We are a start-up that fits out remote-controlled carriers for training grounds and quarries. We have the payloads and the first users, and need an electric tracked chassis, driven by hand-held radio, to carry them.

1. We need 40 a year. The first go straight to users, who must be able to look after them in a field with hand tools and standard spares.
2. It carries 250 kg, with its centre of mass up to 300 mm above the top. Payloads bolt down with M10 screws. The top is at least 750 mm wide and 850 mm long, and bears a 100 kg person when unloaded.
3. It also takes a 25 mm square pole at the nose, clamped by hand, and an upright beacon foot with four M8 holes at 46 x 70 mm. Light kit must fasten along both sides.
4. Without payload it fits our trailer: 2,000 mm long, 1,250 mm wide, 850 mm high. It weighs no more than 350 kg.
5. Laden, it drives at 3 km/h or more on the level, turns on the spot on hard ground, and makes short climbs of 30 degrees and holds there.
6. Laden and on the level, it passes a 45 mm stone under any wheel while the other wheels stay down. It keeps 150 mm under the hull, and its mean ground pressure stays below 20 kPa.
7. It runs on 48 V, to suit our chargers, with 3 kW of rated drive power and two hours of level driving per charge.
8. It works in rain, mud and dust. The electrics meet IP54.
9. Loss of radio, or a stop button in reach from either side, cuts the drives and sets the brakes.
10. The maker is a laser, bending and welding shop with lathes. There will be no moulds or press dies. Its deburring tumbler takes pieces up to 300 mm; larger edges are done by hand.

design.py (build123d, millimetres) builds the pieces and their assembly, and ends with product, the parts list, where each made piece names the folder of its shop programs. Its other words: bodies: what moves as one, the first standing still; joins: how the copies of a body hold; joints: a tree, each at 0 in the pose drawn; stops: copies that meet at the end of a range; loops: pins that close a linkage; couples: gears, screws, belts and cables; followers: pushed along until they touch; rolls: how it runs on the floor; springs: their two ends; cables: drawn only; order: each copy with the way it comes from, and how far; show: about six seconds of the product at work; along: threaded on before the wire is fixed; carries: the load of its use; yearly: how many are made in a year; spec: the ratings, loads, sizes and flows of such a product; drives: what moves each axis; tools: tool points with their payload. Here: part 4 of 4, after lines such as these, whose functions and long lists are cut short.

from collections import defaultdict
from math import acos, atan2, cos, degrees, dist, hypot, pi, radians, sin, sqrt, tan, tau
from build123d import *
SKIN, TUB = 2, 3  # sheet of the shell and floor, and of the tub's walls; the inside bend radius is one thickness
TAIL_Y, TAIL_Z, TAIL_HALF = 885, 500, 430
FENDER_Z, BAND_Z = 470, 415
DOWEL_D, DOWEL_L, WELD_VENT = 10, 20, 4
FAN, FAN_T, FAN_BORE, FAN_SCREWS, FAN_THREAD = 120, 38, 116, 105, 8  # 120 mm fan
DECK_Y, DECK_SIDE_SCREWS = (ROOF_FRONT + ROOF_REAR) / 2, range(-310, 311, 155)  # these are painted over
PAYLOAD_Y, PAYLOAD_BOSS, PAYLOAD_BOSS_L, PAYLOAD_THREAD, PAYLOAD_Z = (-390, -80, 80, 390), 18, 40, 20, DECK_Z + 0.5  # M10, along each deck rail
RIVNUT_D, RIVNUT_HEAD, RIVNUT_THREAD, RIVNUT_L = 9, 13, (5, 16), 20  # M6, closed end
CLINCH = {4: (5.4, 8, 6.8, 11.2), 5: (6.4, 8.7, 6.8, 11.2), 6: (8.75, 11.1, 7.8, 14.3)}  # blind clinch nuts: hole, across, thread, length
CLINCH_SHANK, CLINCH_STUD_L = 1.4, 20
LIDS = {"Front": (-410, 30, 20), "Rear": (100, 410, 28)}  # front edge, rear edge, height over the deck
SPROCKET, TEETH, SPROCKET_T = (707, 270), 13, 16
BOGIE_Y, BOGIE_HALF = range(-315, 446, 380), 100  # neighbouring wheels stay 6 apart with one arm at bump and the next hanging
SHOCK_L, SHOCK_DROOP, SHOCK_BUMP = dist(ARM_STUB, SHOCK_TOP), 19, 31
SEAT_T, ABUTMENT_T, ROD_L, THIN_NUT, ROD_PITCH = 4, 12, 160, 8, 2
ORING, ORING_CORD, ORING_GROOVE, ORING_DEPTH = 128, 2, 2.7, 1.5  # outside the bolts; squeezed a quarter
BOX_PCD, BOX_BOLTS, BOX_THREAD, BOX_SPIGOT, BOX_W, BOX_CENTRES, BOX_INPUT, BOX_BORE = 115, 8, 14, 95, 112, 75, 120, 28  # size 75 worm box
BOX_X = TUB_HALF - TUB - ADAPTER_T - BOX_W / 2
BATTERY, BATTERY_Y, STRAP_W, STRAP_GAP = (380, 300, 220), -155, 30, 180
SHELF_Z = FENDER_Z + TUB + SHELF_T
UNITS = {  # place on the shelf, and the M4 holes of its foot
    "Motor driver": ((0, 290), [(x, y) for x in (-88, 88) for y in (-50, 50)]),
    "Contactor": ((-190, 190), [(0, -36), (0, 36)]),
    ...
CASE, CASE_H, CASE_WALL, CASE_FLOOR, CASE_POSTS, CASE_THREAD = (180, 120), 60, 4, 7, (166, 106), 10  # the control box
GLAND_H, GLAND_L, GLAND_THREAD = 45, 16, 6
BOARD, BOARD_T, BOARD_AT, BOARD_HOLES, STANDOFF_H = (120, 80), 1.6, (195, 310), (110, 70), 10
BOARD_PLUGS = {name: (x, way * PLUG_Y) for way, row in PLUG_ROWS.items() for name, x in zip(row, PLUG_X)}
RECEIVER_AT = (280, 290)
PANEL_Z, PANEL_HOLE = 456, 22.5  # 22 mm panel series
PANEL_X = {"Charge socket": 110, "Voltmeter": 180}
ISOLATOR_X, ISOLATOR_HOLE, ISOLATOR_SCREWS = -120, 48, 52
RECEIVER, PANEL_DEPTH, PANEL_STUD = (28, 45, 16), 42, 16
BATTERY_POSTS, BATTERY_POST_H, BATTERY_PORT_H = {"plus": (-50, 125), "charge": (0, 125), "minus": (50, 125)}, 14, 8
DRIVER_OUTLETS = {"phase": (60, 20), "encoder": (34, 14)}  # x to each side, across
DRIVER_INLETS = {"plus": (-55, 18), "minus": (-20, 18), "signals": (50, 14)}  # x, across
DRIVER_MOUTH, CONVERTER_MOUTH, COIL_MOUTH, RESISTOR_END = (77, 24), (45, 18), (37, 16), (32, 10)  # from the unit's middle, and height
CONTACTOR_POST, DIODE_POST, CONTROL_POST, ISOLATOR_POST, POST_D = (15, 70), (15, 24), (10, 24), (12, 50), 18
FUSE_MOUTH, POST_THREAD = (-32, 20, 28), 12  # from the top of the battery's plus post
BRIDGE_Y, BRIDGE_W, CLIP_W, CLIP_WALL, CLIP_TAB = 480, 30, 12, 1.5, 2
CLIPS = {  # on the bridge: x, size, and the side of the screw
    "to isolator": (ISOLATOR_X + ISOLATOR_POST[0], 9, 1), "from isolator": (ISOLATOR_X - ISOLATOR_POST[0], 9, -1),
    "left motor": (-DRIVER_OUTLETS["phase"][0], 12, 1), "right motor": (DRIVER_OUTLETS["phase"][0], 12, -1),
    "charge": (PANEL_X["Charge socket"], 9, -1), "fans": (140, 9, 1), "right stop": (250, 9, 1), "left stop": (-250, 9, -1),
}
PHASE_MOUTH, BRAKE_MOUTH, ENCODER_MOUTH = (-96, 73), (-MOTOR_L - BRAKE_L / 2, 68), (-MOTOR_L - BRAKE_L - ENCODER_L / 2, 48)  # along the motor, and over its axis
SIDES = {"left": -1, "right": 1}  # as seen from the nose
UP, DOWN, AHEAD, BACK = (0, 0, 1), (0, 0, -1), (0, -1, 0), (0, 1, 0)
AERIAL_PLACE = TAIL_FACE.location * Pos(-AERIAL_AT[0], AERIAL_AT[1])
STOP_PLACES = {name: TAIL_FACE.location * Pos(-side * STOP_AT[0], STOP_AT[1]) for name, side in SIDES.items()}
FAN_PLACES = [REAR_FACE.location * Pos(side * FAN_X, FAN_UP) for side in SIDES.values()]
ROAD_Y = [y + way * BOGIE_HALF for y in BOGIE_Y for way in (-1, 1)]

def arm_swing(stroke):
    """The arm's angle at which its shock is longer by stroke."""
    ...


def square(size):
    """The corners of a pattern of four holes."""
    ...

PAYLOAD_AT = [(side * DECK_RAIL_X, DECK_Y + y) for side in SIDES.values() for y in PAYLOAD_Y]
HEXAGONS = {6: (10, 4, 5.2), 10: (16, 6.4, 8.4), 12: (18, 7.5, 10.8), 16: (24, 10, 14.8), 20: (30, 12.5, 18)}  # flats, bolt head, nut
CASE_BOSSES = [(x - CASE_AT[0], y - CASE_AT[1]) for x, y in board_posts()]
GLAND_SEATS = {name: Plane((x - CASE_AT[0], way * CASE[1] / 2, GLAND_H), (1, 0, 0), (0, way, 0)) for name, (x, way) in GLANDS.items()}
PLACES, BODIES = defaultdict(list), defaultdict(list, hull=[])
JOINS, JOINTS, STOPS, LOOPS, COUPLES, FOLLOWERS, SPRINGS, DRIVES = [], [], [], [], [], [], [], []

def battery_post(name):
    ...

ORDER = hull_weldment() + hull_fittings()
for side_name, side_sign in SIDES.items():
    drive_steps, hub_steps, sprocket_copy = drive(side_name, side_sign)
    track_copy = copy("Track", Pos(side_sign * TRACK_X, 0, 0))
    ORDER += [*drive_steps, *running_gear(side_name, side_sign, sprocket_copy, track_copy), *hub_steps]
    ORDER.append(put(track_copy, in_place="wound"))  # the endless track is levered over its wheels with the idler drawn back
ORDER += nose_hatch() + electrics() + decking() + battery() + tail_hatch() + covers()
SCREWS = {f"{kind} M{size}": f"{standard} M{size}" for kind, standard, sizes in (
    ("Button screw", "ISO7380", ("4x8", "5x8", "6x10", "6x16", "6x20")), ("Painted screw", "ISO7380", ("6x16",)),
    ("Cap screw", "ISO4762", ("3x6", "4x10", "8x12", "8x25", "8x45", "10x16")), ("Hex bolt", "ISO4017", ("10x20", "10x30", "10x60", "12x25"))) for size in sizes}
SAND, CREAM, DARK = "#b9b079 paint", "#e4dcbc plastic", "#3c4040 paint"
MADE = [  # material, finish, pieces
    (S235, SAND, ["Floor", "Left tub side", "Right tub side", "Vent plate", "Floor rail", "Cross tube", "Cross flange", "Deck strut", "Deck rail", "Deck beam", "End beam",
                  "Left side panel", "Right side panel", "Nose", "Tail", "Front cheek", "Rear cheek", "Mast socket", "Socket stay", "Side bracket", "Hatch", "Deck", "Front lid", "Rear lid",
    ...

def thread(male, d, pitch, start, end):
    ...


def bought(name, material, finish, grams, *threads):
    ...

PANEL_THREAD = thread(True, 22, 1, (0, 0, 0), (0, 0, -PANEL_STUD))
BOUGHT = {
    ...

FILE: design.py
    **{f"Clinch nut M{d}": bought(f"blind self-clinching nut M{d}", "steel", "zinc steel", d - 2, thread(False, d, pitch, (0, 0, -CLINCH_SHANK), (0, 0, CLINCH[d][2] - CLINCH_SHANK)))
       for d, pitch in ((4, 0.7), (5, 0.8), (6, 1))},
    "Rivet nut": bought("closed-end rivet nut M6, flat head", "steel", "zinc steel", 6, thread(False, 6, 1, *((0, 0, -z) for z in RIVNUT_THREAD))),
    **{f"Cable clip {d}": bought(f"rubber-lined P-clip DIN 3016, {d} x {CLIP_W}", "steel", "zinc steel", d) for d in (9, 12)},
    "O-ring": {"bought": f"ORING {ORING}x{ORING_CORD}", "material": "rubber NBR"},
    "Standoff": bought(f"hexagon spacer M3 x {STANDOFF_H}, male and female", "brass", "brass", 2, thread(True, 3, 0.5, (0, 0, 0), (0, 0, -5)), thread(False, 3, 0.5, (0, 0, STANDOFF_H), (0, 0, STANDOFF_H - 7))),
    "Panel nut": bought("panel nut M22 x 1", "brass", "nickel", 10, thread(False, 22, 1, (0, 0, 0), (0, 0, 6))),
    **{name: bought("fine splash mesh, black stainless wire, cut to size", "stainless steel", "black paint", grams) for name, grams in (("Vent mesh", 150), ("Slot mesh", 2))},
    "Battery": bought("LiFePO4 battery 48 V 60 Ah, 120 A and 200 A peak, IP65, with protection board, thermistors, charge port and lifting straps", "steel", "#27384f paint", 30000,
                      thread(False, 8, 1.25, *((*BATTERY_POSTS["plus"], BATTERY[2] + BATTERY_POST_H - z) for z in (0, POST_THREAD)))),
    "Motor driver": bought("two-channel brushless motor driver 48 V 2 x 50 A, 2 x 100 A peak, IP54, with enable input and overheat protection", "aluminium", "black paint", 1400),
    "Contactor": bought("sealed DC contactor 200 A, coil 12 V 6 W", "plastic", "black plastic", 430),
    "Fuse holder": bought("battery terminal fuse MRBF 125 A 58 V in its covered holder", "plastic", "dark grey plastic", 110),
    **{name: bought("blade fuse 5 A 58 V in its covered holder", "plastic", "dark grey plastic", 25) for name in ("Control fuse", "Precharge fuse")},
    "Precharge resistor": bought("precharge resistor 22 ohm 50 W", "aluminium", "gold", 30),
    "Return diode": bought("diode module 200 A 200 V, insulated base", "plastic", "black plastic", 90),
    "Control box": bought(f"flanged enclosure {CASE[0]} x {CASE[1]} x {CASE_H}, IP65, with threaded entries", "PC", "light grey plastic", 330,
                          *(thread(False, 4, 0.7, (*p, CASE_H), (*p, CASE_H - CASE_THREAD)) for p in square(CASE_POSTS)),
                          *(thread(False, 3, 0.5, (*p, CASE_FLOOR), (*p, 1)) for p in CASE_BOSSES),
                          *(thread(False, 12, 1.5, seat.origin, seat.offset(-CASE_WALL).origin) for seat in GLAND_SEATS.values())),
    "Control box lid": bought(f"enclosure lid {CASE[0]} x {CASE[1]} with foamed-in seal, clear, IP65", "PC", "clear", 100),
    "Cable gland": bought("cable gland M12 x 1.5, IP68, with an insert to suit its leads", "PA6", "black plastic", 4, thread(True, 12, 1.5, (0, 0, 0), (0, 0, -GLAND_THREAD))),
    "Fan": bought(f"fan {FAN} x {FAN_T}, 12 V 12 W, 240 m3/h, IP68, with tapped frame", "aluminium", "black paint", 380, *(thread(False, 4, 0.7, (*p, 0), (*p, FAN_THREAD)) for p in square(FAN_SCREWS))),
    "Converter": bought("DC-DC converter 48 V to 12 V 5 A, common minus, potted, short-circuit proof", "aluminium", "aluminium", 280),
    "Receiver": bought("radio receiver 2.4 GHz, 9 channels, 5 V", "plastic", "black plastic", 15),
    "Stop button": bought("latching emergency stop button 22 mm, normally closed, 10 A, IP65", "plastic", "red plastic", 60, PANEL_THREAD),
    "Charge socket": bought("charge socket 22 mm, 2 poles, 20 A, IP65, with cap", "plastic", "black plastic", 40, PANEL_THREAD),
    "Voltmeter": bought("panel voltmeter 22 mm, 6 to 100 V, IP65", "plastic", "black plastic", 25, PANEL_THREAD),
    "Aerial": bought("puck aerial 2.4 GHz, IP65", "plastic", "black plastic", 70, PANEL_THREAD),
    "Isolator": bought("battery isolator switch 48 V 200 A, IP65", "plastic", "red plastic", 220),
    "Tension rod": {"bought": f"ROD M16x{ROD_L}"},
    "Clinch stud": {"bought": f"STUD M6x{CLINCH_STUD_L}"},
    "Nut M16": {"bought": "ISO4032 M16"},
    "Thin nut M16": {"bought": "ISO4035 M16"},
    **{f"Washer M{d}": {"bought": f"ISO7089 M{d}"} for d in (6, 10, 16, 20)},
    "Dowel": {"bought": f"ISO2338 {DOWEL_D}x{DOWEL_L}"},
    **{f"Lock nut M{d}": bought(f"full-height lock nut ISO 7040 M{d}", "steel", "zinc steel", grams, thread(False, d, pitch, (0, 0, 0), (0, 0, HEXAGONS[d][2]))) for d, pitch, grams in ((16, 2, 38), (20, 2.5, 72))},
    "Flange nut": bought("flange lock nut DIN 6926 M6", "steel", "zinc steel", 4, thread(False, 6, 1, (0, 0, 0), (0, 0, 6.5))),
    **{name: {"bought": standard, "finish": {"Button screw M4x8": "blackened steel", "Painted screw M6x16": SAND}.get(name, "zinc steel")} for name, standard in SCREWS.items()},
}


def cable(d, colour, *corners):
    """A lead along straight runs, bent to four diameters at each corner. A corner (None for an axis) keeps what the one before has there."""
    points = [Vector(corners[0])]
    for corner in corners[1:]:
        points.append(Vector(*(old if new is None else new for old, new in zip(points[-1], corner))))
    ways = [(b - a).normalized() for a, b in zip(points, points[1:])]
    through = [(points[0], ways[0])]
    for corner, a, b in zip(points[1:], ways, ways[1:]):
        half = radians(a.get_angle(b) / 2)
        back, inward = 4 * d * tan(half), 4 * d * (1 / cos(half) - 1)
        through += [(corner - a * back, a), (corner + (b - a).normalized() * inward, (a + b).normalized()), (corner + b * back, b)]
    through.append((points[-1], ways[-1]))
    return {"d": d, "finish": f"{colour} rubber", "through": [["hull", [round(v, 2) for v in p], [round(v, 4) for v in way]] for p, way in through]}


def harness():
    to = lambda x=None, y=None, z=None: (x, y, z)
    on_unit = lambda name, x, y, z: Vector(*UNITS[name][0], SHELF_Z) + (x, y, z)
    plug = lambda name: Vector(*BOARD_AT, SHELF_Z + CASE_FLOOR + STANDOFF_H + BOARD_T) + BOARD_PLUGS[name]
    panel = lambda name: Vector(PANEL_X[name], TAIL_Y + SKIN - PANEL_DEPTH, PANEL_Z)
    behind_slope = lambda place, more: [(place * Pos(0, 0, -PANEL_DEPTH - z)).position for z in (more, 0)]
    inlet = lambda name: on_unit("Motor driver", DRIVER_INLETS[name][0], -DRIVER_MOUTH[0], DRIVER_MOUTH[1])
    beside = lambda top, x, y: top + (x * POST_D / 2, y * POST_D / 2, -7)  # a ring terminal under the post's cap
    live, switched = (on_unit("Contactor", way * CONTACTOR_POST[0], 0, CONTACTOR_POST[1]) for way in (-1, 1))
    key_in, key_out = (Vector(ISOLATOR_X + way * ISOLATOR_POST[0], TAIL_Y + SKIN - ISOLATOR_POST[1], PANEL_Z) for way in (1, -1))
    high, low = (on_unit("Converter", way * CONVERTER_MOUTH[0], 0, CONVERTER_MOUTH[1]) for way in (-1, 1))
    relay_end, bus_end = (on_unit("Precharge resistor", way * RESISTOR_END[0], 0, RESISTOR_END[1]) for way in (-1, 1))
    tap_out, tap_in, bus_out, bus_in = (on_unit(name, 0, way * CONTROL_POST[0], CONTROL_POST[1]) for name in ("Control fuse", "Precharge fuse") for way in (-1, 1))
    coil, minus = on_unit("Contactor", COIL_MOUTH[0], 0, COIL_MOUTH[1]), battery_post("minus")
    radio_out, radio_in = (Vector(*RECEIVER_AT, SHELF_Z + CASE_FLOOR) + (0, way * RECEIVER[1] / 3, RECEIVER[2]) for way in (-1, 1))
    fans = [[(place * Pos(side * FAN_SCREWS / 2, FAN_SCREWS / 2, SKIN + FAN_T + z)).position for z in (30, 0)] for place, side in zip(FAN_PLACES, (1, -1))]
    over, gland, drop, behind = SHELF_Z + 111, SHELF_Z + GLAND_H, 680, 760  # heights of the heavy cables and the glands, and where cables drop to the tail panel

    def clipped(name, beside=0):
        """The straight run through a clip on the bridge, from front to rear."""
        x, d, _ = CLIPS[name]
        return [(x + beside, BRIDGE_Y + way * 32, SHELF_Z + CLIP_WALL + d / 2) for way in (-1, 1)]

    from_board = lambda name, y, beside=0: [plug(name) + (beside, 0), to(z=gland), to(y=y)]  # up from its plug, and out through its gland
    from_tail = lambda name, end: [end, to(y=behind), (end.X, drop, clipped(name)[0][2]), clipped(name)[0]]
    leads = [cable(9, "red", *from_tail("to isolator", key_in)[:-1], to(y=90), battery_post("plus") + FUSE_MOUTH + (0, 25), battery_post("plus") + FUSE_MOUTH),
             cable(9, "red", *from_tail("from isolator", key_out), (live.X, 300, over), to(y=live.Y), live),
             cable(9, "red", switched, to(z=over), to(inlet("plus").X, 160), to(z=inlet("plus").Z), inlet("plus")),
             cable(9, "black", minus, to(z=inlet("minus").Z), to(inlet("minus").X, 130), inlet("minus")),
             cable(9, "black", *from_tail("charge", panel("Charge socket")), to(y=385, z=BAND_Z), to(y=300), (0, 190, FENDER_Z - 15), to(y=85), to(y=35, z=SHELF_Z + 3), to(y=minus.Y), battery_post("charge")),
             cable(3, "red", tap_out, to(z=SHELF_Z + 70), to(x=85), (85, high.Y - 4, high.Z), high + (0, -4, 0)),
             cable(3, "black", beside(minus, 1, 0), to(x=75), to(z=high.Z), to(y=high.Y + 4), high + (0, 4, 0)),
             cable(4, "grey", panel("Voltmeter"), to(y=behind), (CLIPS["fans"][0] + 2, drop, clipped("fans")[0][2]), clipped("fans", 2)[0], (high.X + 4, 380, SHELF_Z + 56), to(y=high.Y), high + (4, 0, 7)),
             cable(4, "grey", low + (-4, 0, 7), to(z=SHELF_Z + 66), to(x=high.X - 3, y=215), to(y=380), *clipped("fans", -2), to(fans[1][0].X + 25, drop, BAND_Z), *fans[1]),
             cable(4, "grey", *(p + (-5, 0) for p in fans[1][::-1]), *fans[0]),
             cable(4, "grey", *from_board("supply", 222), to(y=low.Y, z=low.Z), low),
             cable(4, "grey", *from_board("coil", 214), to(z=SHELF_Z + 85), to(x=-125, y=coil.Y), to(z=coil.Z), coil),
             cable(5, "grey", *from_board("driver", 180), to(x=100), to(x=inlet("signals").X, z=inlet("signals").Z), inlet("signals")),
             cable(3, "red", *from_board("feed", 100), to(x=tap_out.X + 40), to(x=tap_out.X, z=tap_out.Z - 2), tap_out + (0, -3.5, -2)),
             cable(2.5, "red", *from_board("precharge", 222, -1.3), to(y=relay_end.Y, z=relay_end.Z), relay_end),
             cable(2.5, "red", *from_board("precharge", 212, 1.3), to(x=bus_end.X + 14), to(y=bus_end.Y, z=bus_end.Z), bus_end),
             cable(2.5, "red", bus_out, to(z=SHELF_Z + 55), to(x=-100, y=115), to(x=bus_end.X - 2), to(y=bus_end.Y), bus_end + (-2, 0, 2)),
             cable(4, "grey", plug("receiver"), to(z=gland), to(radio_out.X, radio_out.Y), radio_out),
             cable(3, "black", radio_in, to(z=gland), to(y=400), *clipped("right stop", 2.5), behind_slope(AERIAL_PLACE, 25)[0], (AERIAL_PLACE * Pos(0, 0, -PANEL_STUD)).position)]
    for way, stud, fuse in ((-1, live, tap_in), (1, switched, bus_in)):
        diode = on_unit("Return diode", way * DIODE_POST[0], 0, DIODE_POST[1])
        leads += [cable(9, "red", beside(stud, 0, 1), to(y=diode.Y), diode), cable(4, "red", beside(stud, 0, -1), to(y=170), to(fuse.X, fuse.Y), fuse)]
    for side_name, side in SIDES.items():
        outlet = lambda name: on_unit("Motor driver", side * DRIVER_OUTLETS[name][0], *DRIVER_MOUTH)
        phase, brake, encoder = (Vector(side * BOX_X, SPROCKET[0] - BOX_INPUT + along, SPROCKET[1] + BOX_CENTRES + up) for along, up in (PHASE_MOUTH, BRAKE_MOUTH, ENCODER_MOUTH))
        stop = f"{side_name} stop"
        to_clip = [*from_board(stop, 425), to(x=CLIPS[stop][0] + 30)] if side < 0 else from_board(stop, 400)
        leads += [cable(12, "orange", outlet("phase"), to(y=390), clipped(f"{side_name} motor")[0], to(y=625), to(x=phase.X, z=phase.Z), phase),
                  cable(6, "green", outlet("encoder"), to(y=425), to(z=FENDER_Z - 30), to(y=encoder.Y), to(x=encoder.X), encoder),
                  cable(5, "grey", *from_board(f"{side_name} brake", 412), to(z=FENDER_Z - 15), to(brake.X, brake.Y), brake),
                  cable(4, "yellow", *to_clip, *clipped(stop, -1.5), *behind_slope(STOP_PLACES[side_name], 20))]
    return leads


def over_bump(step):
    swing, move = arm_swing(-0.6 * SHOCK_BUMP), {"roll": 2 * BOGIE_HALF * (step + 1)}
    for name in SIDES:
        for k in range(len(BOGIE_Y)):
            riding = step // 2 == k
            move |= {f"{name} arm {k + 1}": swing * riding, f"{name} bogie {k + 1}": ((10 if step % 2 else -10) - swing) * riding}
    return {"move": move, "seconds": 0.5, "steady": True}


product = {
    "name": "Electric tracked UGV chassis",
    "yearly": 40,
    "pieces": {**{name: {"folder": name.lower().replace(" ", "_"), "material": material, "finish": finish} for material, finish, names in MADE for name in names}, **BOUGHT},
    "bodies": dict(BODIES),
    "joins": JOINS,
    "joints": JOINTS,
    "stops": STOPS,
    "loops": LOOPS,
    "couples": COUPLES,
    "followers": FOLLOWERS,
    "springs": SPRINGS,
    "rolls": {"along": list(AHEAD), "wheels": [[f"{name} drive", f"Sprocket-{k}"] for k, name in enumerate(SIDES, 1)]},
    "drives": DRIVES,
    # 48 V, 80 A rated and 125 A fused: battery > fuse on its post > isolator > contactor > driver, and back to the battery, 16 mm2.
    # The return diode lies across the contactor, cathode to the battery: with the contactor open it takes the motors' braking current, and feeds nothing to the driver.
    # 48 V, 5 A: from behind the isolator > control fuse > converter, and board J8. 12 V, 5 A: converter > board J1, and both fans (2 A). 5 V, 0.2 A: the board's regulator > its controller, and the receiver on J4.
    # Precharge, 2.2 A: relay K1 > J9 > 22 ohm > precharge fuse > driver. Glue-lined shrink sleeve closes the resistor's ends. The board reads the bus on J9, closes the contactor within 3 V of the battery, and won't arm if the bus stays live with it open.
    # Motors, 37 A rated and 95 A peak each: driver channels 1 and 2, 3 x 6 mm2 with keyed plugs. Encoders and Hall sensors: the driver's feedback sockets, 5 V, shielded.
    # Brakes, 48 V 0.4 A each: relay K2 > J10 and J11; they close when it drops. Speed commands and enable: board J5 > driver.
    # Stop buttons, one on each side: J2 and J7 in series feed the contactor's coil (J3, 12 V 0.5 A), both relays' coils and the driver's enable. Either cuts the drives and closes the brakes whatever the controller does.
    # Board sockets, JST: XH with 2, 3, 4 and 5 poles for supply, receiver, driver and coil; XA with 2 and 3 for the stop buttons; VH with 2, 3 and 4 for the brakes, the 48 V feed and the precharge.
    # Fans: about 250 m3/h in at the nose, past battery, driver, motors and worm boxes, and out at the tail; the 1.2 kW lost at rated power warms it by 14 K.
    # Aerial: coaxial lead to the receiver. Charge socket, 20 A: the battery's own protected port. Voltmeter: the converter's input.
    "cables": harness(),
    "order": ORDER,
    "tools": [{"on": "Deck-1", "at": [0, DECK_Y, PAYLOAD_Z], "payload_kg": 250}],  # the middle of the deck and of its eight M10 bosses, on which the payload's feet are bolted
    "carries": [{"on": [f"Payload boss-{k + 1}" for k in range(len(PAYLOAD_AT))], "newtons": 2450}, *({"on": [f"{name} lid-1"], "newtons": 1000} for name in LIDS)],
    "show": [{"move": {"mast clamp": 720}, "seconds": 0.8}, *map(over_bump, range(len(ROAD_Y) + 1)), {"move": {"roll": 0}, "seconds": 2}],
    "spec": {"grams": 350000, "volts": 48, "watts": 3000, "size": [1100, None, None],
             "ip": 54,
             "loads": [{"joint": f"{name} drive", "newton_metres": 380} for name in SIDES]},
}
